**Hand-over after the visit to the state railway's overhaul works**

The railway is tendering for handling machines for its depots. Fitters now sling brake discs and axle boxes between a washer, two machine tools and a bench, and they get hurt. The depots want a six-axis industrial arm on a floor track. With our other customers, plan for 200 a year.

What the tender asks:

- Payload 210 kg, gripper included, with its centre of mass up to 200 mm ahead of the tool flange.
- Wrist reach of at least 2.2 m from the arm's turning axis, with no blind sector around it.
- Track travel of at least 3.3 m, covered from standstill to standstill in 3.5 s.
- Return to a taught point within 0.5 mm.
- The track stands on a strip 6 m by 1.2 m. The concrete floor is up to 10 mm out of level. Anchors are allowed, a pit is not.
- No more than 3,000 kg in all.
- Grippers come from another lot: flange ISO 9409-1-125-6-M10, and four hoses of 13 mm to be held along the arm.
- The control cabinet is another lot too. It gives 400 V servo supplies and a two-channel stop circuit, and we end at sockets on the track.
- A carriage that runs away at full speed must stop within the track. EN ISO 10218-1 applies.
- Depot fitters must be able to change the track's motor and the arm's cables with the arm in place.
- Indoors, 5 to 40 °C, with brake dust and oil mist.

Bidders answer line by line, so we need a verdict on each.

We are a machine builder with our own machining, sheet metal, welding, painting and assembly. Foundries, gear cutters, moulders, forges, platers and electronics houses supply us.

## Design

**What 210 kg at arm's length asks**

I start at the gripper. The tender puts the load's centre 200 mm ahead of the flange. Grippers tend to grow, so I size for 240 mm. With a 1,150 mm link, a 1,200 mm forearm and 205 mm from wrist centre to flange, the load hangs 2,795 mm from the shoulder when the arm is stretched out. That is 210 × 9.81 × 2.795 = 5.8 kN m. The arm's own weight adds an estimated 4.2, so the shoulder, A2, must hold 10 kN m. The elbow, A3, sees 210 × 9.81 × 1.645 = 3.4 kN m plus about 1.0 of its own weight. The bent wrist sees 210 × 9.81 × 0.445 = 0.92 kN m, or 0.94 with its own weight.

I want one large motor for the track and A1 to A3, so that a depot stocks one spare. It gives 22 N m. Through a 265:1 cycloidal reducer at 85 % that just exceeds the reducer's rating of 4.9 kN m, which is half of what A2 needs. One way out is a motor and reducer of twice the size, carried by a larger column. The other is a balancer. I take a hydropneumatic cylinder behind the column. With the link laid forward it pulls 28 to 30 kN on a lever of 0.193 m, so it carries 5.4 to 5.8 kN m and leaves 4.2 to 4.6 for the drive. A3 gets a 250:1 reducer rated at 4.55 kN m against 4.4. That is thin, and it decides the forearm's material: 15 kg more at 1.2 m would use up the margin. The housings from the elbow outward are therefore cast in aluminium A356. Base, column and link arm stay in ductile iron, where stiffness counts for more than mass.

**Where the wrist's motors go**

A5 and A6 could be driven from behind the elbow by concentric shafts through A4. Those shafts would fill A4's hollow reducer and need more gears at the front. I put both motors in the wrist housing instead, one above and one below the forearm's axis. Each drives a 25 mm toothed belt outside a cheek. The two motors weigh about 14 kg and sit 0.81 m from the elbow, which costs A3 0.11 kN m. A5 has 160 × 72/48 = 240:1 and is held to its reducer's 1.0 kN m. A6 runs at 160:1 through a pair of mitre gears. Turning A5 also turns A6's train, so the controller must correct for it.

A4's small motor sits high behind the forearm and drives a hollow reducer through 18 and 70 teeth. A1 is laid out the same way, with 23 and 93 teeth ahead of a hollow 63:1 reducer. A motor on A1's axis would save the gear pair, but the cables must pass there, through a tube of 90 mm bore.

**The track**

A ball screw fails at once. Over 4.4 m, a 50 mm screw with a 44 mm core whirls at roughly 430 rpm. At 50 mm lead it would have to turn at 1,800 rpm for 1.5 m/s. A rack has no such limit. A helical pinion of module 4 with 20 teeth has a pitch radius of 42.4 mm, and behind a 10:1 gearbox the large motor gives 22 × 10 / 0.0424 × 0.95 = 4.9 kN. The moving mass is about 1,220 kg with payload, and the rotor counts as another 500 kg or so. That gives 2.8 m/s², and 3.3 m takes 3.3/1.5 + 1.5/2.8 = 2.7 s.

For the bed I weigh a machined plate against a welded frame. A 60 mm plate of 5.13 by 0.8 m weighs 1.9 t, and with carriage, arm, rails and rack the machine would pass 3,000 kg. The frame has two hollow beams, 200 × 100 × 16, on six cross tubes at 1 m pitch. With the arm stretched sideways one beam carries about 25 kN. Between two feet it sinks FL³/48EI = 0.2 mm at most. The gripper moves several times that, but the sag is the same at each visit to a taught point.

Six ball blocks run on two size 45 rails, 580 mm apart. With the arm stretched along the track, an end block sees about 12 kN m / 0.46 m / 2 + 2 kN = 15 kN, against 75 kN. Each foot has an M20 levelling screw and an M20 resin anchor. From the nominal height the screws lower the bed by 3 mm and raise it by 9.5.

The bed is welded and stress-relieved first. Its seats are then ground and tapped, because welding would pull finished seats out of true. The near rail lies against datum pins, and the carriage sets the far one.

**Stopping what moves**

A runaway at 1.5 m/s carries ½ × 1,220 × 1.5² = 1.4 kJ, plus 0.6 kJ in the rotor. Two shock absorbers meet the buffers at each end, 50 mm past the travel, and take 3.2 kJ together. Before they touch, a cam opens a limit switch with two break contacts.

The arm may leave no blind sector, and a fixed stop on A1 would, since dog and stop each have width. I let a dog on the column tip a finger over in a V of the base. The arm then stops at 186° either way. The finger is mild steel and is meant to bend before the castings suffer. A2, A3 and A5 stop on polyurethane blocks.

**How it is made**

At 200 a year the large housings are sand castings on cores, with 3 mm of stock where they are machined. Dies would not pay, and sand cores give the closed cable rooms. Carriage and drive plate are flame-cut; thinner plates, lids and brackets are laser-cut and bent where needed. Gears are hobbed from 42CrMo4, with teeth ground after induction hardening. Shafts and cable tubes are turned from C45. Motors, reducers, rails, rack, mitre gears, belts, balancer and chain are bought.

**Cables, and service with the arm standing**

Four power cables and one data cable run in a closed chain between the beams. Its bend radius is 125 mm, eight times the thickest cable. They plug into the back of the base. From there the harness rises through A1, loops outside into the hollow link, loops again into the arm housing and follows A4's axis to the wrist. Its glands, clamps, grommets and link covers are split, so it is renewed with its motor plugs on.

The track drive hangs on one upright plate in a notch at the carriage's end. Its screws and pull dowels are reached from the deck. With the right-hand cam bar and the pinion guard off, and the chain, the motor's plugs and a grease hose undone, the drive tips out with the arm still standing.

Assembly follows from this. The bed comes first, then rails, rack and blocks, then the carriage and its drive. The arm is built aside from the column outward, with the base screwed under it, then craned on by two M16 lifting points and bolted down with eight M24 bolts. The chain goes in last. A gauge with two pins, in reamed holes either side of each joint, sets the axes.

**Against the tender's lines**

- Payload: held by calculation at 240 mm, with A2 at 4.6 of 4.9 kN m when the link is laid forward, A3 at 4.4 of 4.55 kN m and A5 at 0.94 of 1.0. A3's rating holds at 10 rpm, and the axis can turn at 19, so long fast moves at full stretch would shorten the reducer's life. By how much has to be worked out from the depots' work cycle before release. The reducers are built to order, so their ratings and main bearings are still to be tested.
- Reach: met, 2.51 m. Blind sector: none, ±185° in use.
- Travel: met, 3.7 m. Time: met by calculation, 2.7 s.
- Taught point within 0.5 mm: to be tested. Rack play and gearbox account for about 0.19 mm, and the arm's joints add to it. At full stretch the flange is 2.7 m from A1's axis, where the remaining 0.31 mm is only 0.4 arcmin. The reducers' lost motion must therefore be settled with their maker before they are ordered.
- Strip: met, 5.13 by 1.07 m. Floor: met, 12.5 mm of adjustment.
- Mass: met. The parts add up to about 2.3 t, and I declare 2,700 kg until the first machine is weighed.
- Flange: met, six M10 on a 125 mm circle. Sockets: met, on the bed. Supply: open. The cabinet must also give 24 V for the brakes and the resolver board, and read the board's RS-485 data. The tender promises neither, so the railway has to be asked.
- Hoses: missed in part. A clamp bar near the elbow holds all four. Alone it would leave them loose along the whole link, so a second bar stands low on the link, on a 4 mm plate across two bosses. The link's upper part stays bare, because the arm housing swings close past it. Below the second bar the hoses must curve outward over the link's own stop. That takes a bend radius under 58 mm; for stiffer hoses the bar must first be set 30 mm further out. Column and elbow have only four M6 threads for holders. Ahead of the elbow one 20 mm clamp block stands on the arm housing, and forearm and wrist have no holder. Before release, column, forearm tube and wrist housing must each get holders for all four. The slack that the axes' turning needs, A4's above all, has to be worked out, and the added weight comes off A3's thin margin.
- Runaway: met by calculation, 2.0 of 3.2 kJ, or 2.8 if the drive still pushes with its peak of 10 kN over the absorbers' 75 mm. Conformity with EN ISO 10218-1: not met by the arm's own stops, as described below; the rest is to be assessed.
- Motor and cable change with the arm in place: provided for, to be tested with depot fitters.
- Dust: not met yet. Oil mist and temperature: to be tested. The side covers leave rails and rack open from above. So far I rely on the blocks' seals and on a pump that greases blocks and pinion. Brake dust is abrasive, so rails and rack still need a cover from above, such as bellows, which isn't in the model yet.

The arm's own stops take the drives' peak torque and a blow at teaching speed only. After a harder blow, buffers and finger are replaced. An arm that runs away at full speed could break through them and hit a fitter. Before release, A1 needs a stop that yields over a longer path and still leaves half a turn either way, as a merely stiffer finger would pass the blow to the castings. That stop, the buffers of A2 and A3 and the castings on both sides of them must be made strong enough, and tested, to stop 210 kg at full speed and full stretch, as the standard asks; longer buffers may cost A2 and A3 some swing.

The model below has neither the stronger stops, nor the cover over rails and rack, nor the hose holders that column, forearm tube and wrist housing still need.

design.py (build123d, millimetres) builds the pieces and their assembly, and ends with product, the parts list, where each made piece names the folder of its shop programs. Its other words: bodies: what moves as one, the first standing still; joins: how the copies of a body hold; joints: a tree, each at 0 in the pose drawn; stops: copies that meet at the end of a range; loops: pins that close a linkage; couples: gears, screws, belts and cables; followers: pushed along until they touch; order: each copy with the way it comes from, and how far; show: about six seconds of the product at work; stands: false if it is held, hung or bolted down; mounted: what a wall, door or bench holds; limp: a chain's hinge; pushed: stays until it is moved on; yearly: how many are made in a year; spec: the ratings, loads, sizes and flows of such a product; drives: what moves each axis; tools: tool points with their payload; harnesses: wires and cables with their ends, holds and runs, cut to length. Part 1 of 6:

FILE: design.py
"""Six-axis industrial arm on a rack-driven floor track. The track runs along x; the arm faces -x."""

import functools
import math
from bisect import bisect
from collections import defaultdict, namedtuple
from contextlib import contextmanager
from itertools import accumulate

from build123d import *


UP, DOWN, FAR, NEAR, RIGHT, LEFT = (0, 0, 1), (0, 0, -1), (0, 1, 0), (0, -1, 0), (1, 0, 0), (-1, 0, 0)
SIDES = (-1, 1)
CENTRE = ((0, 0),)
ON_FLOOR = (Align.CENTER, Align.CENTER, Align.MIN)

# Shop standards
STOCK = 3  # machining stock on castings
FIT = 0.06  # play of a spigot in its seat, taken off the spigot
SLIDE, PRESS = 0.03, 0.01  # play of a keyed shaft in its hub; interference of a bearing's ring
LEAD_IN = 0.8
DATUM = 2.5  # depth of the flat on which a round casting stands to be machined
PITCH = {3: 0.5, 4: 0.7, 5: 0.8, 6: 1, 8: 1.25, 10: 1.5, 12: 1.75, 16: 2, 20: 2.5, 24: 3, 25: 1.5}
CLEAR = {3: 3.4, 4: 4.5, 5: 5.5, 6: 6.6, 8: 9, 10: 11, 12: 13.5, 16: 17.5, 24: 25}
GAUGE = 6  # the mastering gauge's pins enter a reamed hole on each side of a joint when that stands as drawn
HEAD = {3: (5.5, 2.5), 4: (7, 3), 5: (8.5, 4), 6: (10, 5), 8: (13, 6), 10: (16, 8), 12: (18, 10), 16: (24, 14)}  # ISO 4762: head, key
KEYWAY_DEPTH = {6: 2.8, 10: 3.3, 12: 3.3}
CORD, THIN_CORD, GROOVE_DEEP, GROOVE_WIDE = 2.5, 1.5, 0.8, 1.32  # O-rings; a groove, in cords, squeezes by 20 % and is 74 % full

# Bed
BED_L, BED_W, FOOT_PITCH, FEET = 5130, 800, 1000, 6
CROSS, CROSS_WALL, CROSS_L, CROSS_Z = 120, 12.5, 1070, 15  # the nearest EN 10210 hollow section
BEAM_W, BEAM_H, BEAM_WALL, BEAM_Y = 200, 100, 16, 298  # the nearest EN 10210 hollow section
TUBE_CORNER = 1.5  # outside radius of both, in walls
LEVEL_Y, ANCHOR_Y, ANCHOR_HOLE, LIFT_HOLE_Y, LIFT_HOLE_Z = 495, 441, 25, 445, 40
FOOT_PLATE, FOOT_PLATE_Y = (80, 100, 12), 465
CAP_T, CAP_H = 20, 155
BEAM_L, BEAM_Z = BED_L - 2 * CAP_T, CROSS_Z + CROSS
BEAM_TOP, BEAM_IN = BEAM_Z + BEAM_H, BEAM_Y - BEAM_W / 2
FOOT_X = [(k - (FEET - 1) / 2) * FOOT_PITCH for k in range(FEET)]
SHEET, COVER_TOP, COVER_LIP, SKIRT_Z, FAR_COVER_Z = 2, 285, 60, 30, 150
COVER_L = BEAM_L / 2 - 1  # two lengths a side, for a 3 m brake
COVER_SCREW_Z, COVER_SCREW_PITCH = 185, 580

# Travel. The drive stands at the carriage's right end, so the stroke lies to the left
# Past the stroke come the limit switch, the overrun, the shock absorbers' stroke and the buffers' crush.
STROKE, STROKE_MID, OVERRUN, CRUSH = 3700, -130, 50, 15
STOP_X = {end: STROKE_MID + end * (STROKE / 2 + OVERRUN) for end in SIDES}

# Guides: size 45 profile rails. The near rail and its blocks lie against datum pins, and the far rail is set by the carriage
RAIL_L, RAIL_W, RAIL_H, RAIL_Y, RAIL_PITCH, RAIL_SCREWS = 4685, 45, 29, 290, 105, 45
SEAT_W, SEAT_BAR, GRIND, DATUM_PIN = 100, 20, 0.5, 8
RAIL_Z = BEAM_TOP + SEAT_BAR - GRIND
BLOCK_L, BLOCK_W, BLOCK_H, BLOCK_PITCH, BLOCK_HOLES = 139, 86, 52, 230, 60

# Rack and pinion: module 4, helical
Gear = namedtuple("Gear", "module teeth width helix backlash", defaults=(0, 0.1))
RACK_L, RACK_TEETH, RACK_W, RACK_RUN, RACK_END_X, RACK_LINE_Z, RACK_SCREW_PITCH = 1000, 75, 39, 4500, 2334, 265, 125
HELIX = math.degrees(math.acos(4 * math.pi * RACK_TEETH / RACK_L))
TRACK_PINION, FELT_PINION = Gear(4, 20, 38, HELIX, 0.15), Gear(4, 17, 30, -HELIX, 0.6)
RACK_SEAT_T, RACK_SEAT_H, RACK_SEAT_Z, RACK_SCREW_DROP = 12, 100, 160, 21
RACK_Y = -BEAM_IN + RACK_SEAT_T - GRIND + RACK_W / 2
END_BLOCK_L, END_BLOCK_W = 110, 40

# Carriage, from its own middle
CARRIAGE_X, CARRIAGE_L, CARRIAGE_W, CARRIAGE_T, SKIM = 520, 740, 704, 24, 0.5
UNDER = RAIL_Z + BLOCK_H
DECK = UNDER + CARRIAGE_T
NOTCH_X, NOTCH_Y, HAND_HOLE, TRACK_GAUGE = 305, (-210, 229), (60, 110), (115, 326)
DRIVE_X, DRIVE_PLATE_Y, DRIVE_PLATE_T, SHIM_T, FELT_ANGLE, GEARBOX_L = 410, -108, 30, 1, 135, 88
BUFFER_D, BUFFER_L, BUFFER_Y, BUFFER_Z = 50, 63, {-1: 226, 1: 246}, 276
ABSORBER_D, ABSORBER_L, ABSORBER_STROKE, ABSORBER_STUD = 38, 250, 75, 16
STRIKER_W, STRIKER_H, STRIKER_ROOT = 35, 50, {-1: 140, 1: 305}
STRIKER_L = {end: BEAM_L / 2 - BUFFER_L - ABSORBER_L - abs(x) - STRIKER_ROOT[end] for end, x in STOP_X.items()}
SWITCH_X, SWITCH_Z, SWITCH_PRESS, CAM_T, CAM_FLAT = 2452, 200, 4, 5, OVERRUN + ABSORBER_STROKE + CRUSH
LUBE_PLATE, LUBE_AT, DIVIDER_AT = (360, 124, 12), (185, -290), (115, -274)

# Energy chain and its cables; its upper run is rounded up to whole links
CHAIN_W, CHAIN_H, CHAIN_LINK, CHAIN_PIN, CHAIN_BRACKET = 200, 46, 67, 14, 44
LOWER_LINKS, BEND_LINKS, UPPER_LINKS, CHAIN_FIXED_X = 21, 5, 10, 203
CHAIN_LINKS, CHAIN_KINK = LOWER_LINKS + BEND_LINKS + UPPER_LINKS, 180 / (BEND_LINKS + 1)
CHAIN_R = CHAIN_LINK / 2 / math.tan(math.radians(CHAIN_KINK / 2))
CHAIN_BEND_X, CHAIN_MOVING_X = CHAIN_FIXED_X + CHAIN_BRACKET + LOWER_LINKS * CHAIN_LINK, CHAIN_FIXED_X + (LOWER_LINKS - UPPER_LINKS) * CHAIN_LINK
TROUGH_X, TROUGH_W, TROUGH_H, TROUGH_T, BEARER_W, BEARER_H = (-420, 2550), CHAIN_W + 44, 25, 3, 50, 25
CHAIN_LOW = BEAM_Z + BEARER_H + TROUGH_T + CHAIN_H / 2
CHAIN_HIGH = CHAIN_LOW + round(2 * CHAIN_R, 2)
CHAIN_CABLES = [(-74, 15), (-44, 15), (-14, 15), (42, 13), (82, 8)]  # place across the chain, diameter
COMB_T, COMB_W, COMB_H, COMB_SCREWS = 16, CHAIN_W + 10, 34, CHAIN_W - 6
BULKHEAD_X, BULKHEAD_T, TOW_T, BED_EARTH = -540, 3, 6, (-620, 200)

# Connectors: a heavy-duty one of size 16B for the arm's motors, M23 for the track's, M12 for signals
HOOD, HOOD_FLANGE, HOOD_WINDOW, HOOD_SCREWS, HOOD_SEAT, HOOD_GLAND = (93.5, 43, 45), (113, 43, 4), (82, 35), (103, 32), 22, 18
Socket = namedtuple("Socket", "thread shell")
M23, M12, SOCKET_PITCH, SOCKET_FLAT, SOCKET_OUT, SOCKET_BACK = Socket(20, 23), Socket(16, 12), 1.5, 1, 14, 13
COUPLING_FLANGE_T, BACKSHELL_L, BED_COMB_X = 8, 42, -380
HOOD_Y, TRACK_SOCKET_Y, DATA_SOCKET_Y, SWITCH_SOCKETS_Y = CHAIN_CABLES[1][0], CHAIN_CABLES[3][0], CHAIN_CABLES[4][0], (148, 115)

# Arm: the axes
A1_X, COLUMN_Z, SHOULDER_OUT, SHOULDER_UP = -130, 140, 150, 325
LINK_L, ELBOW_UP, FOREARM_L, FLANGE_OUT = 1150, 190, 1200, 205
A1_STOP, A2_RANGE, A3_RANGE, A5_STOP = 186, (-51, 86), (-211, 66), 126  # the hard stops; the controller's limits lie one degree inside them
CARRIAGE = Vector(CARRIAGE_X, 0, UNDER)
BASE = Vector(CARRIAGE_X + A1_X, 0, DECK)
COLUMN = BASE + (0, 0, COLUMN_Z)
SHOULDER = COLUMN + (-SHOULDER_OUT, 0, SHOULDER_UP)
ELBOW = SHOULDER + (0, 0, LINK_L)
WRIST = ELBOW + (-FOREARM_L, 0, ELBOW_UP)

# Servo motors: the flange lies on z = 0 and the shaft points up
Motor = namedtuple("Motor", "frame corner flange body cap length spigot pcd shaft shaft_l key")
BIG = Motor(180, 232, 18, 192, 105, 245, 114.3, 200, 35, 58, 10)
SMALL = Motor(100, 134, 12, 180, 76, 205, 95, 115, 19, 44, 6)
BIG_SOCKETS, SMALL_SOCKETS = [(18, -176), (-18, -143)], [(11, -168), (-11, -148)]

# Cycloidal reducers: the case's flange bears on z = 0 and the output looks up; screws as (circle, count, thread)
# Each ring of 12.9 screws holds three times its axis's rated torque by friction.
Reducer = namedtuple("Reducer", "ratio flange thick pilot back out face case_screws out_screws hub hub_back bore hollow")
A1_REDUCER = Reducer(63, 444, 22, 370, 25, 320, 60, (416, 16, 12), (250, 12, 16), 140, 38, 104, 104)
A2_REDUCER = Reducer(265, 325, 30, 280, 10, 250, 110, (302, 16, 12), (190, 12, 16), 56, 32, 35, 0)
A3_REDUCER = Reducer(250, 295, 25, 250, 16, 220, 95, (273, 24, 10), (170, 18, 12), 56, 42, 35, 0)
A4_REDUCER = Reducer(57, 242, 25, 200, 60, 170, 50, (222, 12, 8), (124, 12, 10), 84, 68, 50, 50)
A5_REDUCER = Reducer(160, 204, 16, 170, 26, 150, 42, (188, 16, 6), (100, 18, 8), 44, 26, 19, 70)
A6_REDUCER = Reducer(160, 188, 16, 158, 24, 138, 45, (173, 16, 6), (97, 12, 8), 44, 24, 19, 70)
WRIST_REDUCERS = (A5_REDUCER, A6_REDUCER)
A1_PINION, A1_WHEEL, A4_PINION, A4_WHEEL = Gear(2.5, 23, 29), Gear(2.5, 93, 25), Gear(2, 18, 26), Gear(2, 70, 22)
A1_WHEEL_SCREWS, A4_WHEEL_SCREWS, WHEEL_RECESS = (122, 6, 6), (68, 6, 5), 3

# Base, from the middle of its underside
BASE_FOOT, BASE_FOOT_T, BASE_R, BASE_H, BASE_ROOM_R, BASE_CEILING = 448, 27, 222, 114, 190, 54
BASE_SEAT = COLUMN_Z - A1_REDUCER.face
BASE_BOLTS = [(i * a, j * b) for a, b in ((198, 160), (160, 198)) for i in SIDES for j in SIDES]
BASE_PINS = [(0, -206), (0, 206)]
BOX_X, BOX_W, BOX_H, BOX_WALL = (308, 422), 220, 134, 12
PANEL_X, PANEL_Z, LID_T, GASKET_T, TUNNEL, TUNNEL_SEAL_X = BOX_X[1] - 6, CHAIN_HIGH - DECK, 4, 2, (112, 40), (205, 225)
BOARD_X, BOARD, BOARD_HOLES, STANDOFF = 363, (76, 150, 1.6), (66, 140), 10
BASE_CLAMP_X, BOX_GLAND_Y, GLAND_PAD_X, GLAND_PAD_Z = 165, 109, (326, 394), (50, 114)
BOX_GLANDS = {"power": (20, 345, 95), "resolver": (16, 376, 64)}  # for the track motor's leads, as (thread, x, z)
CLAMP_W, CLAMP_H, CLAMP_T, CLAMP_SCREWS, CLAMP_GRIP, CLAMP_BORE, GLAND_BORE = 62, 42, 26, 46, 29, 20, 31
# The conduits are 42 % full. Their glands are hinged, and close round the laid harness over holes that its plugs pass
CONDUIT, GLAND_HOLE, GLAND_FLANGE, GLAND_FLANGE_T, GLAND_SCREWS = "conduit 23", 42, 72, 6, (58, 4, 5)
# A1's stop: a dog on the column tips a finger over in a V of the base, so that it stops past half a turn either way
DOG_ANGLE, DOG_W, DOG_H, FINGER_R, FINGER_Z, FINGER_L, FINGER_W, FINGER_T, FINGER_TILT, FINGER_PIN = 258.75, 27, 50, 225, 50, 122, 36, 20, 30, 16
FINGER_NOSE, FINGER_TAPER, FINGER_PIN_L = 9, 15, 40  # the nose reaches up to the dog's upright flank, which tips it with a level push
FINGER_SEAT = FINGER_PIN_L - FINGER_T - 0.5
A1_GAUGE_ANGLE = 146.25
# A1's oil drains from the lip seal's level through the reducer's carrier, past an O-ring, to a plug in the base's front
DRAIN_R, DRAIN_Z, DRAIN_D, DRAIN_RING = 142, 66, 10, 14

# Column, from its seat on the A1 reducer
RIM_H, SCALLOP_Z, SCALLOP_D, GEAR_ROOM_Z, COLUMN_DECK = 66, 20, 36, 72, 95
SCREWS_FROM_ABOVE = (3, 5, 6, 4, 1, 13, 11, 10, 12)  # in an order that leads a tool round the barrel
A1_MOTOR_ANGLE, A1_MOTOR_Z = -33, 207
BARREL_R, MOUTH_R, MOUTH_Y, A2_MOTOR_Y, A2_CASE_Y = 168, 139, -105, 28, 70
PEDESTAL = [(50, -204, 204, -204, 204, 2), (92, -196, 196, -204, 198, 2), (150, -140, 96, -238, 110, 2.8), (200, -110, 64, -262, 30, 3.6), (260, -99, 60, -286, 8, 4), (320, -94, 58, -300, 0, 4)]
COLUMN_ROOM = [(COLUMN_DECK, -160, 60, -150, 66, 2.4), (125, -132, 60, -176, 60, 2.2), (160, -104, 56, -190, 48, 3.4)]
CABLE_ROOM = [(COLUMN_DECK, -58, 62, -182, 56), (168, -58, 62, -212, 56)]  # its front leans with the pedestal's wall, which carries the shoulder
MOTOR_BOSS = [(50, -142, 50, -20, 172, 2), (100, -160, 38, -4, 196, 2.6), (160, -170, 20, 20, 211, 4), (A1_MOTOR_Z + STOCK, -170, 12, 31, 212, 4.5)]
# Both eyes of the balancer turn and align on PTFE-lined spherical bearings, whose inner rings the pivot bolts, at 200 N m, clamp to their bosses
ANCHOR, BALANCER_ARM, BALANCER_Y, PIN_D, PIN_L, PIN_THREAD, PIN_SEAT = (415, 181), 200, 320, 32, 50, 36, 20
EYE_D, EYE_W, EYE_SEAT, EYE_RING_W, EYE_BALL, EYE_NECK, EYE_BALL_W = 68, 28, 52, 18, 44, 38, 32
PIN_FACE_Y = BALANCER_Y - EYE_BALL_W / 2
OUTRIGGER = [(95, 124, 180, 20, 140, 6), (180, 140, 198, 30, 166, 6), (290, 184, 240, 86, 194, 6), (ANCHOR[0], 226, 266, 144, 218, 6)]  # rows as (x, y0, y1, z0, z1, fullness)
ANCHOR_BACK, MOTOR_CLAMP_AT = 222, (140, 150, 172)
ANCHOR_BOSS, LUG_BOSS, STOP_R, STOP_Y, BROW = 80, 62, 198, 96, (57, 133)
Buffer = namedtuple("Buffer", "size screws thread grip")  # a polyurethane block on sunk screws
A2_BUFFER, A3_BUFFER, A5_BUFFER = Buffer((38, 56, 50), CENTRE, 10, 20), Buffer((28, 52, 30), CENTRE, 8, 12), Buffer((60, 30, 14), ((-22, 0), (22, 0)), 5, 6)
A1_BEARING_Z = 85
COLUMN_BOSSES, BOSS_D = [(260.5, 92), (304, 78)], 26  # tapped bosses for the user's hose holders, as (angle, height)
BARREL_BOSS = (182, 55, -50)  # another, about A2, as (radius, angle, y)
CLAMP_PLATE_T, CLAMP_PLATE_SCREWS = 8, [(-102, 118), (-102, 146)]
COLUMN_CLAMPS = [(-82, 0, 0), (-150, 310, 90)]

# Link arm, from A2; rows as (z, y0, y1, x0, x1, fullness)
LINK = [(-165, 119, 348, -165, 165, 6), (20, 119, 353, -163, 163, 6), (150, 120, 362, -142, 142, 6), (290, 121, 362, -128, 128, 6), (570, 108, 312, -118, 118, 6),
        (860, 100, 230, -123, 123, 6), (1000, 102, 256, -131, 131, 6), (1130, 108, 284, -144, 144, 6), (LINK_L + 144, 108, 284, -144, 144, 6)]
LINK_ENDS = dict(start=(165, "y"), end=(144, "y"))
LINK_WALL, LINK_SCREW_Y, LINK_OPENING, LINK_COVER_D, LINK_COVER_T, LINK_COVER_SCREWS = 18, 210, 238, 276, 4, (258, 6, 6)
LINK_COVER_Y = {0: 358, LINK_L: 292}
LINK_RECESSES = {0: (348, 116), LINK_L: (308, 136)}  # room for each reducer's flange, as (diameter, y of its floor)
LINK_BOSSES, LINK_BOSS_Y, LINK_EARTH_Z = [(-90, 262), (90, 262)], 114, 78

# Arm housing, from A3; rows as (x, y0, y1, z0, z1, fullness, widest line), but those of the web and its room as (z, y0, y1, x0, x1, fullness)
ELBOW_R, ELBOW_NEAR_Y, A3_MOTOR_Y, A3_FLOOR_Y, A3_CASE_Y = 149, 15, 45, 76, 95
A3_SECTOR, A3_SECTOR_Y, A3_STOP_Y = (132, 183), (55, 94), 79  # meets the buffers on the link
A3_FLANK, A3_COVE, A3_FLANK_BACK = (154, 250), 20, [(-172, 206), (-185, 206), (-185, 110)]  # the sector's upper flank runs out into barrel and tube at these radii
A3_RELIEF, A3_RELIEF_R, A3_RELIEF_Y = (180, 200), 166, 61  # the web stands back where the buffer comes up to the sector
A4_CASE_X, A4_MOTOR_X = -430, -172
ARM_TUBE = [(A4_CASE_X - STOCK, -122, 122, 68, 312, 2, 190), (-400, -122, 122, 68, 314, 2, 190), (-350, -120, 118, 69, 320, 2.1, 190), (-275, -112, 95, 72, 324, 2.6, 190),
            (-215, -98, 92, 84, 338, 3, 190), (A4_MOTOR_X + STOCK, -90, 90, 95, 340, 3.2, 190)]
PARTITION_X, PARTITION_T, A4_SEAL = -337, 14, (48, 62, 8)  # parts the A4 gears' oil from the harness, and holds the pinion's bearing beside its teeth
ARM_ROOM = [(PARTITION_X + PARTITION_T, -103, 94, 86, 292, 2.1, 190), (-275, -98, 80, 87, 285, 2.5, 190), (-186, -76, 76, 108, 246, 3, 190)]
ARM_WEB = [(-95, 26, 86, -108, 0, 3), (-30, 10, 90, -166, 0, 3), (40, -18, 91, -212, -20, 3), (110, -66, 84, -300, -80, 3), (165, -76, 74, -330, -180, 3)]
ARM_SADDLE = [(-185, -58, 60, 80, 158, 3), (-100, -20, 60, 85, 154, 3), (-10, 26, 56, 128, 146, 3)]  # carries the tube's back onto the barrel, beside the buffers' way
WEB_ROOM = [(25, 8, 72, -182, -100, 3), (70, -20, 70, -230, -100, 3), (105, -42, 64, -272, -125, 3), (128, -48, 56, -285, -190, 3)]
ARM_GLAND, ARM_GROMMET, HOSE_CLAMP_AT, HOSE_PLATE_Z = (-272, 96, 128), (-28, 186), (-245, 60, 322), -152
HOSE_PLATE_T, HOSE_PLATE_SCREWS, HOSE_BAR, HOSE_BAR_Y = 6, [(-25, 45), (25, 45)], (165, 20, 22), -162
ELBOW_BOSS, GAUGE_LEDGE = (162, 38, 42), (-426, -356, -131, -100, 194, 216)  # a holder's boss as (radius, angle, y); the ledge beside A4
# The arm, 820 kg, is craned as it is drawn by two M16 swivel hoist rings: one on the arm housing and one on the link's head.
# The line between them passes over its centre of mass, a metre lower, so that it hangs level. Plugs close the threads
HOIST_BOSS, HOIST_DEPTH, ARM_HOIST, LINK_HOIST = 44, 32, (-207, -56, 348), (154, 35, 199)

# Forearm tube and wrist, from the wrist centre
WRIST_JOINT_X, TUBE_D, TUBE_FLANGE, TUBE_FLANGE_T, TUBE_BORE, TUBE_FLOOR, TUBE_SCREWS = 510, 204, 240, 16, 182, 18, (222, 12, 8)
TUBE_L = FOREARM_L + A4_CASE_X - A4_REDUCER.face - WRIST_JOINT_X
TUBE_PINS = [(0, -111), (0, 111)]
WRIST_BODY = [(140, -108, 108, -14, 14, 4), (175, -110, 110, -56, 56, 4), (235, -112, 112, -88, 88, 3.5), (330, -114, 114, -100, 100, 3.2), (450, -114, 114, -106, 106, 3), (495, -112, 112, -110, 110, 2.1)]
WRIST_ROOM = [(186, -88, 88, -24, 24, 4), (216, -90, 90, -61, 61, 4), (255, -92, 92, -81, 81, 3.5), (330, -93, 93, -90, 90, 3.2), (450, -93, 93, -95, 95, 2.8), (520, -93, 93, -93, 93, 2)]
FORK_IN, FORK_OUT, FORK_R, CHEEK_END = 100, 122, 72, 140
# The cheeks carry the load past the motors' bays. Haunches lead each into the body's nose and down to the joint flange
NOSE_HAUNCH = [(120, -118, -104, -44, -10, 3), (150, -119, -93, -46, 0, 3), (180, -119, -72, -58, 10, 3), (235, -104, -60, -70, 10, 3)]
FLANGE_HAUNCH = [(430, -119, -40, 10, 145, 3), (470, -119, -36, 10, 120, 2.6), (505, -98, -36, 16, 80, 2)]
BELT_PITCH, BELT_W, BELT_Y, BELT_SPAN, MOTOR_RISE = 5, 25, 137.5, 400, 80
BELT_SLANT = math.degrees(math.asin(MOTOR_RISE / BELT_SPAN))
MOTOR_X = BELT_SPAN * math.cos(math.radians(BELT_SLANT))
PULLEY_HUB, HUB_HOLE = 36, 46
# The motors lie in open bays. Two bulkheads and a lined tunnel between them keep the cable rooms shut
BAY_X, WRIST_WEB, WRIST_TUNNEL, TUNNEL_WALL, LINER_BORE = (296, 454), 8, 32, 7, 28
BULKHEADS_X = (BAY_X[0] - WRIST_WEB, BAY_X[1] + WRIST_WEB)
WRIST_GROMMET, WRIST_GROMMET_HOLE = (-52, 48), 28
WRIST_CLAMP_X, WRIST_HAND_HOLE, WRIST_LID_RIM, WRIST_LID_Z, WRIST_LID_SCREWS = 257, (50, 80), 13, -96, (36, 93)
JACK_LUG_X, JACK_AT, JACK_L = (314, 329), (-88, 92), 40  # a jack screw pushes each motor along its slots and stays as its stop
MOTOR_SLIDE, MOTOR_SEAT_Y, MOTOR_WASHER = 4, 109, (8.4, 21, 4)
A5_PULLEYS, A6_PULLEYS = (72, 48), (50, 50)  # teeth on the cross shaft and on the motor; the belts run clear of the motors' screws
BELT_COVER_R, BELT_COVER_H, BELT_COVER_WALL, BELT_COVER_SCREWS = 70, 37, 5, [(100, 0), (200, 0), (300, 0)]
BELT_COVER_RIDGE, RIDGE_H = (24, 32), 2  # a raised field along the cover: its foot and its top, inside the rim
SWING_R, SWING_FAR_Y, NOSE_R, NOSE_X, A5_CASE_Y, A6_CASE_X, SUPPORT_Y = 102, 94, 105, -181, -58, -140, 76
TRUNNION_D, TRUNNION_FLANGE, TRUNNION_FLANGE_T, TRUNNION_END, INNER_BEARING, A6_BEARING, SHAFT_END = 70, 122, 12, 62, 71, 62, 144
SHAFT_SEAL, TRUNNION_SEAL, WAVE_GAP = (25, 42, 7), (TRUNNION_D, 90, 10), 1.5
# The support bearing's aluminium seat, P7, stays tight up to 60 degrees C and takes 0.023 of its C3 play. A screwed ring nips the outer ring
SUPPORT_PRESS, RETAINER, RETAINER_NIP, RETAINER_SCREWS = 0.04, (93, 126, 3), 0.1, (113, 6, 5)
MITRE, MITRE_TOE, MITRE_BACK = Gear(2.5, 20, 10, 0, 0.3), 17, 48
MITRE_SHIM = 0.5  # one behind each gear, chosen from 0.1 to 0.9 in steps of 0.05, sets backlash and contact pattern
FRONT_RING_SCREWS, FRONT_RING_T = (200, 6, 4), 16
TOOL_D, TOOL_SCREWS, TOOL_RECESS, TOOL_PIN = 160, (125, 6, 10), 80, 10  # ISO 9409-1-125-6-M10
TOOL_T = FLANGE_OUT + A6_CASE_X - A6_REDUCER.face
BEARINGS = {"6004": (20, 42, 12), "61906": (30, 47, 9), "6011": (55, 90, 18), "61914": (70, 100, 16)}  # a seat of the ring's own size is H7, and lets it slide


# ---------------------------------------------------------------- Sculpted bodies


def section(x, y0, y1, z0, z1, n, mid, slope, side):
    """The outline across X at x: y0 to y1 wide at height mid, z0 to z1 high. n: 2 an ellipse, 3 full, 6 nearly square; (above, below) if they differ. Both halves lean in from mid by slope, the draft."""
    y, half, edges = (y0 + y1) / 2, (y1 - y0) / 2, []
    for high, power in zip((z1 - mid, z0 - mid), n if isinstance(n, tuple) else (n, n)):
        if abs(high) < 1e-6:
            edges.append(Edge.make_line((x, y1, mid), (x, y0, mid)))
            continue
        lean = min(slope * abs(high), 0.6 * half)
        turns = [k * math.pi / 400 for k in range(401)]
        rise = [abs(math.sin(t)) ** (2 / power) if 0 < k < 400 else 0 for k, t in enumerate(turns)]
        fine = [Vector(x, y + (half - lean * r) * math.copysign(abs(math.cos(t)) ** (2 / power), math.cos(t)), mid + high * r) for t, r in zip(turns, rise)]
        run = [0, *accumulate((b - a).length for a, b in zip(fine, fine[1:]))]
        spots = [(bisect(run, s := run[-1] * k / 12) - 1, s) for k in range(1, 12)]
        points = [fine[0], *(fine[i] + (fine[i + 1] - fine[i]) * ((s - run[i]) / (run[i + 1] - run[i])) for i, s in spots), fine[-1]]
        ways = [Vector(0, -lean, way * high).normalized() * (run[-1] / 12) for way in (1, -1)]
        edges.append(Edge.make_spline(points, ways, parameters=list(range(13)), scale=False))
    return Wire([edges[side < 0], Edge.make_line((x, y0, mid), (x, y1, mid))] if side else edges)


def rounded(s, depth, how):
    """Rows that close the end s over depth: a "dome", a barrel about "y" or "z" (which narrows at its tip, for draft), or "flat" with an edge of that radius."""
    x, y0, y1, z0, z1, n, mid = s
    y, out = (y0 + y1) / 2, []
    for f in (0.12, 0.2, 0.3, 0.4, 0.5, 0.6, 0.7, 0.8, 0.87, 0.93, 0.97, 0.99, 1):
        fy, fz = {"dome": (f, f), "y": (1, f), "z": (f, 1 - (1 - f) ** 4 * 1.3), "flat": (1, 1)}[how]
        edge = abs(depth) * (1 - f) * (how == "flat")
        out.append((x + depth * (1 - math.sqrt(1 - f * f)), y + (y0 - y) * fy + edge, y + (y1 - y) * fy - edge, mid + (z0 - mid) * fz + edge, mid + (z1 - mid) * fz - edge, n, mid))
    return out


def even(rows):
    """Rows at even steps, on curves that pass through the given ones and never overshoot them: a loft through uneven sections bulges."""
    flat = [(*r[:5], *(r[5] if isinstance(r[5], tuple) else (r[5], r[5])), r[6]) for r in rows]
    steps = [math.hypot(b[0] - a[0], max(abs(v - u) for u, v in zip(a[1:5], b[1:5]))) for a, b in zip(flat, flat[1:])]
    rates = [[(v - u) / h for u, v in zip(a, b)] for a, b, h in zip(flat, flat[1:], steps)]
    slopes = [rates[0], *([2 * p * q / (p + q) if p * q > 0 else 0 for p, q in zip(a, b)] for a, b in zip(rates, rates[1:])), rates[-1]]
    out, count = [], min(max(round(sum(steps) / 15), 20), 40)
    for i in range(count):
        s, k = i * sum(steps) / (count - 1), 0
        while k < len(steps) - 1 and s > steps[k]:
            s, k = s - steps[k], k + 1
        t, h = s / steps[k], steps[k]
        r = [(1 + 2 * t) * (1 - t) ** 2 * a + t * (1 - t) ** 2 * h * p + t * t * (3 - 2 * t) * b + t * t * (t - 1) * h * q for a, b, p, q in zip(flat[k], flat[k + 1], slopes[k], slopes[k + 1])]
        out.append((*r[:5], (r[5], r[6]), r[7]))
    return out


def laid(rows, wall, start, end, past):
    rows = [(*r[:5], r[5] if len(r) > 5 else 2.5, r[6] if len(r) > 6 else (r[3] + r[4]) / 2) for r in rows]
    if wall:
        slope = lambda k, i: (rows[min(k + 1, len(rows) - 1)][i] - rows[max(k - 1, 0)][i]) / (rows[min(k + 1, len(rows) - 1)][0] - rows[max(k - 1, 0)][0])
        rows = [(r[0], *(r[i] + wall * math.hypot(1, slope(k, i)) * (1 if i % 2 else -1) for i in range(1, 5)), *r[5:]) for k, r in enumerate(rows)]
    for way, how in ((1, start), (-1, end)):
        first, rest = (rows[0], rows[1:]) if way > 0 else (rows[-1], rows[-2::-1])
        first = (first[0] + way * (wall if how else -past * bool(wall)), *first[1:])
        rows = ((rounded(first, way * max(how[0] - wall, 1), how[1]) if how else [first]) + rest)[::way]
    return even(rows)


def body(rows, wall=0.0, start=None, end=None, side=0, past=1.0, draft=1.5, at=Plane.XY):
    """A smooth solid along X through rows (x, y0, y1, z0, z1, n, mid); n and mid may be left off; mid = z0 (a flat bottom) is for solid bodies with square or dome ends only.
    start, end: (depth, "dome", "y", "z" or "flat") closes that end inside the first or last x, round or with an edge radius, and the next row lies further in than depth; None cuts it square and leaves it open.
    With wall: the room inside, which runs past an open end. side: 1 or -1 gives only what lies above or below mid; a room then reaches 1 past it, so that a half shell is the one less the other. at: where X, Y and Z lie."""
    rows = [(*r[:6], r[6] - side * bool(wall)) for r in laid(rows, wall, start, end, past)]
    near = [(rows[max(k - 1, 0)], rows[min(k + 1, len(rows) - 1)]) for k in range(len(rows))]
    steep = [min(math.hypot(1, max(abs(b[1] - a[1]), abs(b[2] - a[2])) / (b[0] - a[0])), 4) for a, b in near]
    return Solid.make_loft([at * section(*r, math.tan(math.radians(draft)) * s, side) for r, s in zip(rows, steep)])


def upright(rows, **options):
    """A smooth solid that rises along Z through rows (z, y0, y1, x0, x1, n)."""
    return body([(z, y0, y1, -x1, -x0, n) for z, y0, y1, x0, x1, n in rows], at=Plane((0, 0, 0), x_dir=UP, z_dir=LEFT), **options)


# ---------------------------------------------------------------- Plain features


def facing(way, x=0, y=0, z=0):
    """A work plane at a point, looking the given way."""
    return Plane((x, y, z), x_dir=(0, way[0], 0) if way[0] else RIGHT, z_dir=way)


def polar(radius, degrees):
    return radius * math.cos(math.radians(degrees)), radius * math.sin(math.radians(degrees))


def ring(screws, start=0.5):
    """The points of a bolt circle."""
    return [polar(screws[0] / 2, (k + start) * 360 / screws[1]) for k in range(screws[1])]


def grid(dx, dy, nx=2, ny=2, at=(0, 0)):
    return [(at[0] + (i - (nx - 1) / 2) * dx, at[1] + (j - (ny - 1) / 2) * dy) for i in range(nx) for j in range(ny)]


def rod(d, z0, z1, plane=Plane.XY):
    return Solid.make_cylinder(d / 2, z1 - z0, plane.offset(z0))


def block(x0, x1, y0, y1, z0, z1, r=0, along=Axis.Z):
    """A box between its faces; r rounds the edges along one axis, or all of them."""
    box = Solid.make_box(x1 - x0, y1 - y0, z1 - z0, Plane((x0, y0, z0)))
    return box.fillet(r, box.edges().filter_by(along) if along else box.edges()) if r else box


def turned(profile, plane=Plane.XY):
    """A profile of (diameter, z) revolved about the plane's normal."""
    outline = Wire.make_polygon([plane.from_local_coords((d / 2, 0, z)) for d, z in profile])
    return Solid.revolve(Face(outline), 360, Axis(plane.origin, plane.z_dir))


def sleeve(bore, d, z0, z1, plane=Plane.XY):
    return turned([(bore, z0), (d, z0), (d, z1), (bore, z1)], plane)


def prism(points, z0, z1, plane=Plane.XY):
    outline = Wire.make_polygon([plane.from_local_coords((x, y, z0)) for x, y in points])
    return Solid.extrude(Face(outline), plane.z_dir * (z1 - z0))


def centred(long, wide, z0, z1, r):
    return block(-long / 2, long / 2, -wide / 2, wide / 2, z0, z1, r)


def hexagon(flats, z0, z1):
    return prism([polar(flats / math.sqrt(3), 60 * k) for k in range(6)], z0, z1)


# A lathe piece: its outside and its bore as (diameter, z), both with z rising.
Round = namedtuple("Round", "outside bore", defaults=((),))
# Bent sheet: its middle runs through points at right angles on the plane, and it reaches from start to end along the plane's normal.
Fold = namedtuple("Fold", "points thickness start end plane")
# Holes enter at the plane and run against its normal; kind is "drill", "tap", "ream" or "bore"; depth is that of the full diameter.
Holes = namedtuple("Holes", "name plane points d depth kind through pitch", defaults=("drill", True, 0))
# A milled face or pocket: its floor lies on the plane and it is open for reach above it; stretch draws the circle out to a slot or a rounded rectangle; a fit has a lead-in.
Pocket = namedtuple("Pocket", "name plane d reach points stretch fit", defaults=(CENTRE, (0, 0), False))


def tapped(name, plane, points, d, depth, through=False):
    return Holes(name, plane, points, d, depth, "tap", through, PITCH[d])


def ports(name, plane, points, depth):
    """Through holes for DIN 906 M8 x 1 taper plugs."""
    return Holes(name, plane, points, 8, depth, "tap", True, 1)


def gauge_hole(plane, points, depth, through=True):
    return Holes("mastering hole", plane, points, GAUGE, depth, "ream", through)


def radial(radius, degrees, z):
    """A work plane on a wall round z, looking outward."""
    return Plane((*polar(radius, degrees), z), x_dir=UP, z_dir=(*polar(1, degrees), 0))


def on_barrel(radius, degrees, y, x=0, z=0):
    """A work plane on a wall round a level axis through x, z, looking outward."""
    (dx, dz), (nx, nz) = polar(radius, degrees), polar(1, degrees)
    return Plane((x + dx, y, z + dz), x_dir=FAR, z_dir=(nx, 0, nz))


def seat(name, plane, d, depth):
    """A fitting bore that enters at the plane."""
    return Pocket(name, plane.offset(-depth), d, depth, fit=True)


def pilot_drill(holes):
    """Diameter and full depth of the drill that starts these holes."""
    if holes.kind == "tap":
        return round(holes.d - holes.pitch, 2), holes.depth + (0 if holes.through else 3 * holes.pitch)
    if holes.kind == "ream":
        return holes.d - 0.25, holes.depth + (0 if holes.through else 0.6)
    return holes.d - 0.5 * (holes.kind == "bore"), holes.depth


def cutter(feature):
    """The metal that one hole or pocket takes away, about the origin."""
    d = feature.d
    if isinstance(feature, Holes):
        core, deep = pilot_drill(feature)
        if feature.through:
            return rod(d, -feature.depth, 0)
        full = deep if feature.kind == "ream" else feature.depth
        return turned(list(dict.fromkeys([(0, 0), (d, 0), (d, -full), (core, -full), (core, -deep), (0, -deep - 0.3 * core)])))
    (long, wide), top = feature.stretch, feature.reach
    if feature.fit:
        return turned([(0, 0), (d, 0), (d, top - LEAD_IN), (d + 2 * LEAD_IN, top), (0, top)])
    if not long:
        return rod(d, 0, top)
    with BuildPart() as pocket:
        with BuildSketch():
            RectangleRounded(long + d, wide + d, d / 2) if wide else SlotCenterToCenter(long, d)
        extrude(amount=top)
    return pocket.part


def cuts(features):
    return [(f.plane.location * Pos(x, y)) * tool for f in features for tool in [cutter(f)] for x, y in f.points]


def machined(blank, features):
    """A blank with its faces, seats and holes cut, one feature after another."""
    with BuildPart() as piece:
        add(blank)
        for feature in features:
            add(cuts([feature]), mode=Mode.SUBTRACT)
    return piece.part


def lathe_blank(shape):
    """A Round, revolved about z."""
    (_, z0), (_, z1) = shape.outside[0], shape.outside[-1]
    return turned([*shape.outside, *(shape.bore or [(0, z0), (0, z1)])[::-1]])


def chamfered(d, z0, z1, edge=LEAD_IN):
    """A plain diameter with both ends broken; a bore takes a negative edge."""
    return [(d - 2 * edge, z0), (d, z0 + abs(edge)), (d, z1 - abs(edge)), (d - 2 * edge, z1)]


def folded(fold):
    """A Fold, bent at an inside radius of one thickness."""
    points, thickness, z0, z1, plane = fold
    ways = [(Vector(b) - Vector(a)).normalized() for a, b in zip(points, points[1:])]
    normals = [Vector(-w.Y, w.X) * (thickness / 2) for w in ways]
    shifts = [normals[0], *(a + b for a, b in zip(normals, normals[1:])), normals[-1]]
    left, right = ([Vector(p) + s * side for p, s in zip(points, shifts)] for side in (1, -1))
    strip = Face(Wire.make_polygon(right + left[::-1]))
    for k, (a, b) in enumerate(zip(ways, ways[1:]), 1):
        inner, outer = (left[k], right[k]) if a.cross(b).Z > 0 else (right[k], left[k])
        for corner, radius in ((inner, thickness), (outer, 2 * thickness)):
            strip = strip.fillet_2d(radius, [strip.vertices().sort_by_distance(corner)[0]])
    return Solid.extrude(plane.offset(z0) * strip, plane.z_dir * (z1 - z0))


# ---------------------------------------------------------------- Gear teeth, 20 degree involute


def pitch_r(gear):
    return gear.module * gear.teeth / 2 / math.cos(math.radians(gear.helix))


def tip_d(gear):
    return 2 * (pitch_r(gear) + gear.module)


def flank(gear):
    """(radius, half the tooth's angle in degrees) from the root to the tip."""
    r = pitch_r(gear)
    pressure = math.atan(math.tan(math.radians(20)) / math.cos(math.radians(gear.helix)))
    base, root, tip = r * math.cos(pressure), r - 1.25 * gear.module, r + gear.module
    half = math.pi / 2 / gear.teeth - gear.backlash / 2 / r + math.tan(pressure) - pressure
    start = max(base, root)
    radii = [root] * (root < base) + [start + (tip - start) * k / 4 for k in range(5)]
    rolls = [math.acos(min(base / radius, 1)) for radius in radii]
    return [(radius, math.degrees(half - math.tan(roll) + roll)) for radius, roll in zip(radii, rolls)]


def teeth(gear, z0):
    """A toothed disc from z0 up; at half its width a tooth points along x."""
    (root, half), *_ = side = flank(gear)
    if gear.teeth < 30:  # the hob's root fillet
        side[:1] = [(root + up * gear.module, half + math.degrees(out * gear.module / root)) for up, out in ((0, 0.28), (0.2, 0.07))]
    twist = math.degrees(gear.width * math.tan(math.radians(gear.helix)) / pitch_r(gear))
    tooth = [(r, -a) for r, a in side] + side[::-1]
    points = [polar(r, a + 360 * k / gear.teeth - twist / 2) for k in range(gear.teeth) for r, a in tooth]
    if not twist:
        return prism(points, z0, z0 + gear.width)
    outline = Face(Wire.make_polygon([(x, y, z0) for x, y in points]))
    return Solid.extrude_linear_with_rotation(outline, (0, 0, z0), (0, 0, gear.width), twist)


def keyway(bore, width, z0, z1):
    """DIN 6885 keyway in a hub, toward x."""
    return block(0, bore / 2 + KEYWAY_DEPTH[width], -width / 2, width / 2, z0, z1)


def fitted_key(shaft, width, z0, z1):
    """The round-ended key that a bought shaft comes with, toward x."""
    return block(0, shaft / 2 + KEYWAY_DEPTH[width] - 0.3, -width / 2, width / 2, z0, z1, width / 2 - 0.1, Axis.X)


# ---------------------------------------------------------------- Bed

TROUGH_HOLES = grid(0, TROUGH_W - 26, 1)
CROSS_CUTS = [
    tapped("levelling screws", facing(DOWN), grid(0, 2 * LEVEL_Y, 1), 20, CROSS_WALL, True),
    Holes("anchors", facing(DOWN), grid(0, 2 * ANCHOR_Y, 1), ANCHOR_HOLE, CROSS_WALL),  # the floor is drilled through them
    *[Holes("lifting holes", facing((side, 0, 0), side * CROSS / 2, 0, LIFT_HOLE_Z), grid(2 * LIFT_HOLE_Y, 0, ny=1), 22, CROSS_WALL) for side in SIDES],
    tapped("trough screws", facing(UP, z=CROSS), TROUGH_HOLES, 6, CROSS_WALL, True),
]
FOOT_PLATE_CUTS = [tapped("levelling screw", facing(UP, 0, LEVEL_Y - FOOT_PLATE_Y, FOOT_PLATE[2]), CENTRE, 20, FOOT_PLATE[2], True),
                   Holes("anchor", facing(UP, 0, ANCHOR_Y - FOOT_PLATE_Y, FOOT_PLATE[2]), CENTRE, ANCHOR_HOLE, FOOT_PLATE[2])]


def box_tube(w, h, wall, length, plane):
    with BuildPart() as tube:
        with BuildSketch(plane):
            RectangleRounded(w, h, TUBE_CORNER * wall)
            RectangleRounded(w - 2 * wall, h - 2 * wall, (TUBE_CORNER - 1) * wall, mode=Mode.SUBTRACT)  # the wall is even round the corners
        extrude(amount=length / 2, both=True)
    return tube.part


def flat_blank(long, wide, thick, corner):
    with BuildPart() as plate:
        with BuildSketch():
            RectangleRounded(long, wide, corner)
        extrude(amount=thick)
    return plate.part


def foot_plate_blank():
    return flat_blank(*FOOT_PLATE, 5)


def make_foot_plate():
    return machined(foot_plate_blank(), FOOT_PLATE_CUTS)


def make_cross_tube():
    half = CROSS_L / 2
    with BuildPart() as tube:
        add(box_tube(CROSS, CROSS, CROSS_WALL, CROSS_L, facing(NEAR, z=CROSS / 2)))
        add(prism([(-half, 0), (half, 0), (half - CROSS, CROSS), (CROSS - half, CROSS)], -CROSS, CROSS, facing(RIGHT)), mode=Mode.INTERSECT)
        add(cuts(CROSS_CUTS), mode=Mode.SUBTRACT)
    return tube.part


COVER_X = BEAM_L / 4
COVER_SCREWS = grid(COVER_SCREW_PITCH, 0, 5, 1)
SWITCH_SCREWS = grid(30, 0, ny=1)  # spaced as in EN 50041
CLIP_X = [-2200, -1700, -1200, -700, -300, 200, 700, 1200, 1700, 2200]
CLIP_Z = 195


def beam_cuts(side):
    holes = [tapped("cover screws", facing((0, side, 0), end * COVER_X, side * BEAM_W / 2, COVER_SCREW_Z - BEAM_Z), COVER_SCREWS, 6, BEAM_WALL, True) for end in SIDES]
    inside = facing(NEAR, 0, -BEAM_W / 2, -BEAM_Z)
    fittings = [(end * SWITCH_X + x, SWITCH_Z) for end in SIDES for x, _ in SWITCH_SCREWS] + [(x, CLIP_Z) for x in CLIP_X]
    return holes + [tapped("switches and cable clips", inside, fittings, 5, BEAM_WALL, True), tapped("earth screw", inside, [BED_EARTH], 8, BEAM_WALL, True)] * (side > 0)


def beam(side):
    return machined(box_tube(BEAM_W, BEAM_H, BEAM_WALL, BEAM_L, facing(RIGHT, z=BEAM_H / 2)), beam_cuts(side))


def make_near_beam():
    return beam(-1)


def make_far_beam():
    return beam(1)


def cap_cuts(end):
    return [tapped("buffer stud", facing(UP, BUFFER_Y[end] - BEAM_Y, BUFFER_Z - BEAM_Z - CAP_H / 2, CAP_T), CENTRE, 10, CAP_T, True)]


def cap_blank():
    return flat_blank(BEAM_W + 2 * SHEET, CAP_H, CAP_T, 3)


def make_end_cap():
    return machined(cap_blank(), cap_cuts(-1))


def make_buffer_cap():
    return machined(cap_blank(), cap_cuts(1))


RAIL_POINTS, RAIL_PINS = grid(RAIL_PITCH, 0, RAIL_SCREWS, 1), grid(4 * RAIL_PITCH, 0, 12, 1, (0, -(RAIL_W + DATUM_PIN) / 2))
RAIL_SEAT_FACE = facing(UP, z=SEAT_BAR)
RAIL_SEAT_CUTS = [tapped("rail screws", RAIL_SEAT_FACE, RAIL_POINTS, 12, SEAT_BAR, True), Holes("datum pins", RAIL_SEAT_FACE, RAIL_PINS, DATUM_PIN, SEAT_BAR, "ream"),
                  gauge_hole(RAIL_SEAT_FACE, [(CARRIAGE_X + TRACK_GAUGE[0] - STROKE_MID, TRACK_GAUGE[1] - RAIL_Y)], SEAT_BAR)]
# The rack and its seat are drawn from their right end. Each length of rack has a dowel near both of its ends.
RACK_POINTS = grid(RACK_SCREW_PITCH, 0, RACK_RUN // RACK_SCREW_PITCH, 1, (-RACK_RUN / 2, 0))
RACK_DOWELS = [(-x, 0) for start in range(0, RACK_RUN, RACK_L) for x in (start + 30, min(start + RACK_L, RACK_RUN) - 30)]
RACK_SEAT_L, END_BLOCK_X, END_BLOCK_SCREWS = RACK_RUN + END_BLOCK_L, -RACK_RUN - END_BLOCK_L / 2, grid(60, 0, ny=1)
RACK_SEAT_FACE = facing(FAR, RACK_SEAT_L / 2, RACK_SEAT_T, RACK_LINE_Z - RACK_SCREW_DROP - RACK_SEAT_Z)
RACK_SEAT_CUTS = [tapped("rack screws", RACK_SEAT_FACE, RACK_POINTS + [(END_BLOCK_X + x, 0) for x, _ in END_BLOCK_SCREWS], 10, RACK_SEAT_T, True),
                  Holes("rack dowels", RACK_SEAT_FACE, RACK_DOWELS, 8, RACK_SEAT_T, "ream")]
END_BLOCK_CUTS = [Holes("screw holes", facing(UP, z=END_BLOCK_W), END_BLOCK_SCREWS, CLEAR[10], END_BLOCK_W)]


def make_rail_seat():
    with BuildPart() as bar:
        Box(RAIL_L, SEAT_W, SEAT_BAR - GRIND, align=ON_FLOOR)
        add(cuts(RAIL_SEAT_CUTS), mode=Mode.SUBTRACT)
    return bar.part


def make_rack_seat():
    with BuildPart() as bar:
        Box(RACK_SEAT_L, RACK_SEAT_T - GRIND, RACK_SEAT_H, align=(Align.CENTER, Align.MIN, Align.MIN))
        add(cuts(RACK_SEAT_CUTS), mode=Mode.SUBTRACT)
    return bar.part


def make_rack_end_block():
    with BuildPart() as bar:
        Box(END_BLOCK_L, END_BLOCK_W, END_BLOCK_W, align=ON_FLOOR)
        add(cuts(END_BLOCK_CUTS), mode=Mode.SUBTRACT)
    return bar.part


PAD_H, PAD_FLOOR = 12, 9
PAD = Round([(78, 0), (80, 1), (80, 9), (74, PAD_H)], [(0, PAD_FLOOR), (25, PAD_FLOOR), (25, PAD_H)])


def make_levelling_pad():
    with BuildPart() as pad:
        add(lathe_blank(Round(PAD.outside)))
        add(rod(25, PAD_FLOOR, PAD_H), mode=Mode.SUBTRACT)
    return pad.part


def cover_fold(bottom):
    """An upright sheet, outside on y = 0, with a lip that reaches toward the rail."""
    middle = SHEET / 2
    return Fold([(middle, bottom), (middle, COVER_TOP - middle), (COVER_LIP, COVER_TOP - middle)], SHEET, -COVER_L / 2, COVER_L / 2, facing(RIGHT))


def dust_cover(bottom, notches):
    with BuildPart() as cover:
        add(folded(cover_fold(bottom)))
        add([rod(7, -5, 5, facing(NEAR, x, 0, COVER_SCREW_Z)) for x, _ in COVER_SCREWS], mode=Mode.SUBTRACT)
        for x in notches:
            add(block(x - CROSS / 2 - 2, x + CROSS / 2 + 2, -5, 5, 0, BEAM_Z + 2, 6, Axis.Y), mode=Mode.SUBTRACT)
    return cover.part


def skirt_notches(end):
    return [x - end * COVER_X for x in FOOT_X if x * end > 0]


def make_left_dust_cover():
    return dust_cover(SKIRT_Z, skirt_notches(-1))


def make_right_dust_cover():
    return dust_cover(SKIRT_Z, skirt_notches(1))


def make_far_dust_cover():
    return dust_cover(FAR_COVER_Z, [])


BEARER_POINTS = [(x, 0) for x in FOOT_X if x > TROUGH_X[0]]
TROUGH_SCREWS = [(x, y) for x, _ in BEARER_POINTS for _, y in TROUGH_HOLES]
BEARER_CUTS = [Holes("screw holes", facing(UP, z=BEARER_H), TROUGH_HOLES, CLEAR[6], BEARER_H)]
TROUGH_FOLD = Fold([(side * (TROUGH_W / 2 + 5), z) for side in SIDES for z in (TROUGH_T / 2, TROUGH_H)[::side]], TROUGH_T, *TROUGH_X, facing(RIGHT))


def make_trough():
    with BuildPart() as trough:
        add(folded(TROUGH_FOLD))
        with Locations(TROUGH_SCREWS):
            Hole(3.5)
        with Locations([(CHAIN_FIXED_X + x, y) for x, y in COMB_POINTS + CHAIN_SCREWS] + BED_COMB_POINTS):
            Hole(CLEAR[5] / 2)
    return trough.part


def make_trough_bearer():
    with BuildPart() as bar:
        Box(BEARER_W, TROUGH_W, BEARER_H, align=ON_FLOOR)
        add(cuts(BEARER_CUTS), mode=Mode.SUBTRACT)
    return bar.part


ROUND_SOCKETS = [(M23, TRACK_SOCKET_Y), *((M12, y) for y in (DATA_SOCKET_Y, *SWITCH_SOCKETS_Y))]
SOCKET_X, SOCKET_Z = BULKHEAD_X - FOOT_X[2], CHAIN_LOW - BEAM_Z
SOCKET_FOLD = Fold([(SOCKET_X - BULKHEAD_T / 2, SOCKET_Z + 24), (SOCKET_X - BULKHEAD_T / 2, BULKHEAD_T / 2), (14, BULKHEAD_T / 2)], BULKHEAD_T, -165, 122, facing(NEAR))


def flatted(d, z0, z1, plane=Plane.XY):
    """A socket's thread, or its hole, with the flat that keeps it from turning."""
    return plane * (rod(d, z0, z1) & block(-d, d, -d, d / 2 - SOCKET_FLAT, z0, z1))

def make_socket_plate():  # takes the cabinet's cables
    t, coupling = BULKHEAD_T, facing(RIGHT, SOCKET_X, HOOD_Y, SOCKET_Z)
    with BuildPart() as plate:
        add(folded(SOCKET_FOLD))
        add([rod(7, 0, t, facing(UP, *point)) for point in TROUGH_HOLES], mode=Mode.SUBTRACT)
        add([flatted(socket.thread + 0.3, 0, t, facing(LEFT, SOCKET_X, y, SOCKET_Z)) for socket, y in ROUND_SOCKETS], mode=Mode.SUBTRACT)
        add([coupling * centred(*HOOD_WINDOW, -t, 0, 3), *cuts([Holes("screws", coupling, grid(*HOOD_SCREWS), CLEAR[4], t)])], mode=Mode.SUBTRACT)
    return plate.part


# ---------------------------------------------------------------- Carriage

BLOCK_POINTS = grid(BLOCK_PITCH, 2 * RAIL_Y, 3, 2)
BLOCK_SCREWS = [point for at in BLOCK_POINTS for point in grid(BLOCK_HOLES, BLOCK_HOLES, at=at)]
BLOCK_PINS = [point for x, y in BLOCK_POINTS if y < 0 for point in grid(90, 0, ny=1, at=(x, y - (BLOCK_W + DATUM_PIN) / 2))]
DRIVE_PAD, SHIM_SCREWS, SHIM_PINS = (222, DRIVE_PLATE_Y - DRIVE_PLATE_T / 2), grid(45, 0, 4, 1), grid(90, 0, ny=1)
DRIVE_SCREWS, DRIVE_PINS = ([(DRIVE_PAD[0] + x, DRIVE_PAD[1]) for x, _ in points] for points in (SHIM_SCREWS, SHIM_PINS))
STRIKER_PIN = 31
STRIKER_SCREWS = grid(38, 0, ny=1, at=(STRIKER_PIN, 0))
STRIKER_POINTS, STRIKER_PINS = ([(end * (STRIKER_ROOT[end] + x), side * BUFFER_Y[end]) for end in SIDES for side in SIDES for x, _ in points] for points in (STRIKER_SCREWS, [(STRIKER_PIN, 0)]))
SWITCH_Y, SWITCH_TOP = BEAM_IN - 20, SWITCH_Z + 47
CAM_X = {end: end * (SWITCH_X - STROKE / 2 - CAM_FLAT / 2 - 7) - STROKE_MID for end in SIDES}
CAM_SLOTS = {end: [(-end * 38, y) for y in (-42, -27)] for end in SIDES}
CAM_SCREWS = {end: [(CAM_X[end] + x, SWITCH_Y + y) for x, y in CAM_SLOTS[end]] for end in SIDES}
LUBE_SCREWS = [(x, y) for x in (-150, 110) for y in (-52, 52)]
PUMP_AT, PUMP_SCREWS = (-285, -20), grid(130, 60)  # under the left edge, where a hand reaches its cartridge
HOSE_CLIPS = [(-70, -183, 0), (0, -83, 0), (-87, 150, 90), (83, 20, 90), (133, 20, 90), (265, -158, 0), (-90, -133, 0)]
DECK_FACE = facing(UP, z=CARRIAGE_T)
CARRIAGE_SINKS = [(BLOCK_SCREWS + STRIKER_POINTS, 10), (DRIVE_SCREWS, 12)]
PLATE_TOP, PLATE_T = CARRIAGE_T + SKIM, CARRIAGE_T + 2 * SKIM


def from_below(points):
    return [(x, -y) for x, y, *_ in points]


CARRIAGE_HOLDING = tapped("holding holes", facing(UP, z=PLATE_TOP), grid(520, 472), 8, PLATE_T, True)
CARRIAGE_CUTS = [
    CARRIAGE_HOLDING,
    Pocket("base pad", DECK_FACE, 40, SKIM, [(A1_X, 0)], (BASE_FOOT - 36,) * 2),
    Pocket("stop's pad", DECK_FACE, 20, SKIM, [(A1_X + 48, 234)], (152, 40)),
    Pocket("box pad", DECK_FACE, 20, SKIM, [(A1_X + BOX_X[1] - 110, 0)], (BOX_W - 14, BOX_W - 6)),
    Pocket("block pads", facing(DOWN), 20, SKIM, grid(0, 2 * RAIL_Y + 20, 1), (CARRIAGE_L, 90)),
    Pocket("striker pads", facing(DOWN), 20, SKIM, STRIKER_PINS, (64, 24)),
    Pocket("drive pad", facing(DOWN, *DRIVE_PAD), 20, SKIM, stretch=(180, 16)),
    Pocket("cam pad", facing(DOWN, CAM_X[-1], SWITCH_Y - 24), 20, SKIM, stretch=(CAM_FLAT + 24, 40)),
    *[Holes("screw holes", DECK_FACE, points, CLEAR[d], CARRIAGE_T) for points, d in CARRIAGE_SINKS],
    *[Pocket("counterbores", DECK_FACE.offset(-d - 1), HEAD[d][0] + 2, d + 1 + SKIM, points) for points, d in CARRIAGE_SINKS],
    tapped("base bolts", DECK_FACE, [(A1_X + x, y) for x, y in BASE_BOLTS], 24, PLATE_TOP, True),
    Holes("base pins", DECK_FACE, [(A1_X + x, y) for x, y in BASE_PINS], 12, PLATE_TOP, "ream"),
    Holes("drive and striker pins", CARRIAGE_HOLDING.plane, DRIVE_PINS + STRIKER_PINS, 12, PLATE_TOP, "ream"),
    Holes("datum pins", CARRIAGE_HOLDING.plane, BLOCK_PINS, DATUM_PIN, PLATE_TOP, "ream"),
    gauge_hole(CARRIAGE_HOLDING.plane, [TRACK_GAUGE], PLATE_TOP),
    tapped("lubrication plate", facing(UP, *LUBE_AT, PLATE_TOP), LUBE_SCREWS, 6, 16),
    tapped("pump screws", facing(DOWN, *PUMP_AT, -SKIM), PUMP_SCREWS, 6, 14),
    tapped("cam screws", facing(DOWN), from_below(CAM_SCREWS[-1]), 6, 12),
    tapped("hose clips", facing(DOWN, z=-SKIM), from_below(HOSE_CLIPS), 5, 11),
]


def carriage_blank():
    with BuildPart() as plate:
        with BuildSketch(facing(UP, z=-SKIM)) as outline:
            Rectangle(CARRIAGE_L, CARRIAGE_W)
            with Locations((NOTCH_X, NOTCH_Y[0])):
                Rectangle(CARRIAGE_L, NOTCH_Y[1] - NOTCH_Y[0], align=Align.MIN, mode=Mode.SUBTRACT)
            fillet(outline.vertices(), 12)
            with Locations(DIVIDER_AT):
                RectangleRounded(88, 88, 8, mode=Mode.SUBTRACT)
            with Locations((A1_X + BASE_CLAMP_X - 12, 0)):  # reaches the harness clamp in the base
                RectangleRounded(*HAND_HOLE, 20, mode=Mode.SUBTRACT)
        extrude(amount=PLATE_T)
    return plate.part


def make_carriage():
    return machined(carriage_blank(), CARRIAGE_CUTS)


# The drive plate lies on z = 0 against the gearbox, with its origin on the pinion's axis and y upward.
DRIVE_Z = RACK_LINE_Z + pitch_r(TRACK_PINION)
FELT_AXLE = polar(pitch_r(TRACK_PINION) + pitch_r(FELT_PINION), FELT_ANGLE)
GUARD_T, GUARD_SCREWS = 3, [(78, 0), (78, 58)]
DRIVE_EDGE = UNDER - SHIM_T - DRIVE_Z
GEARBOX_SPIGOT, GEARBOX_SCREWS = 130, (160, 8, 8)
DRIVE_PLATE_HOLES = Holes("gearbox screws", facing(UP, z=DRIVE_PLATE_T), ring(GEARBOX_SCREWS), CLEAR[8], DRIVE_PLATE_T)
DRIVE_PLATE_HOLDING = tapped("holding holes", facing(UP, z=DRIVE_PLATE_T), [(-255, -50), (-110, -72), (78, -70), (0, 82)], 8, DRIVE_PLATE_T, True)
TOW_SCREWS = grid(70, 0, ny=1)
TOW_Z = CHAIN_HIGH - CHAIN_H / 2 - TOW_T
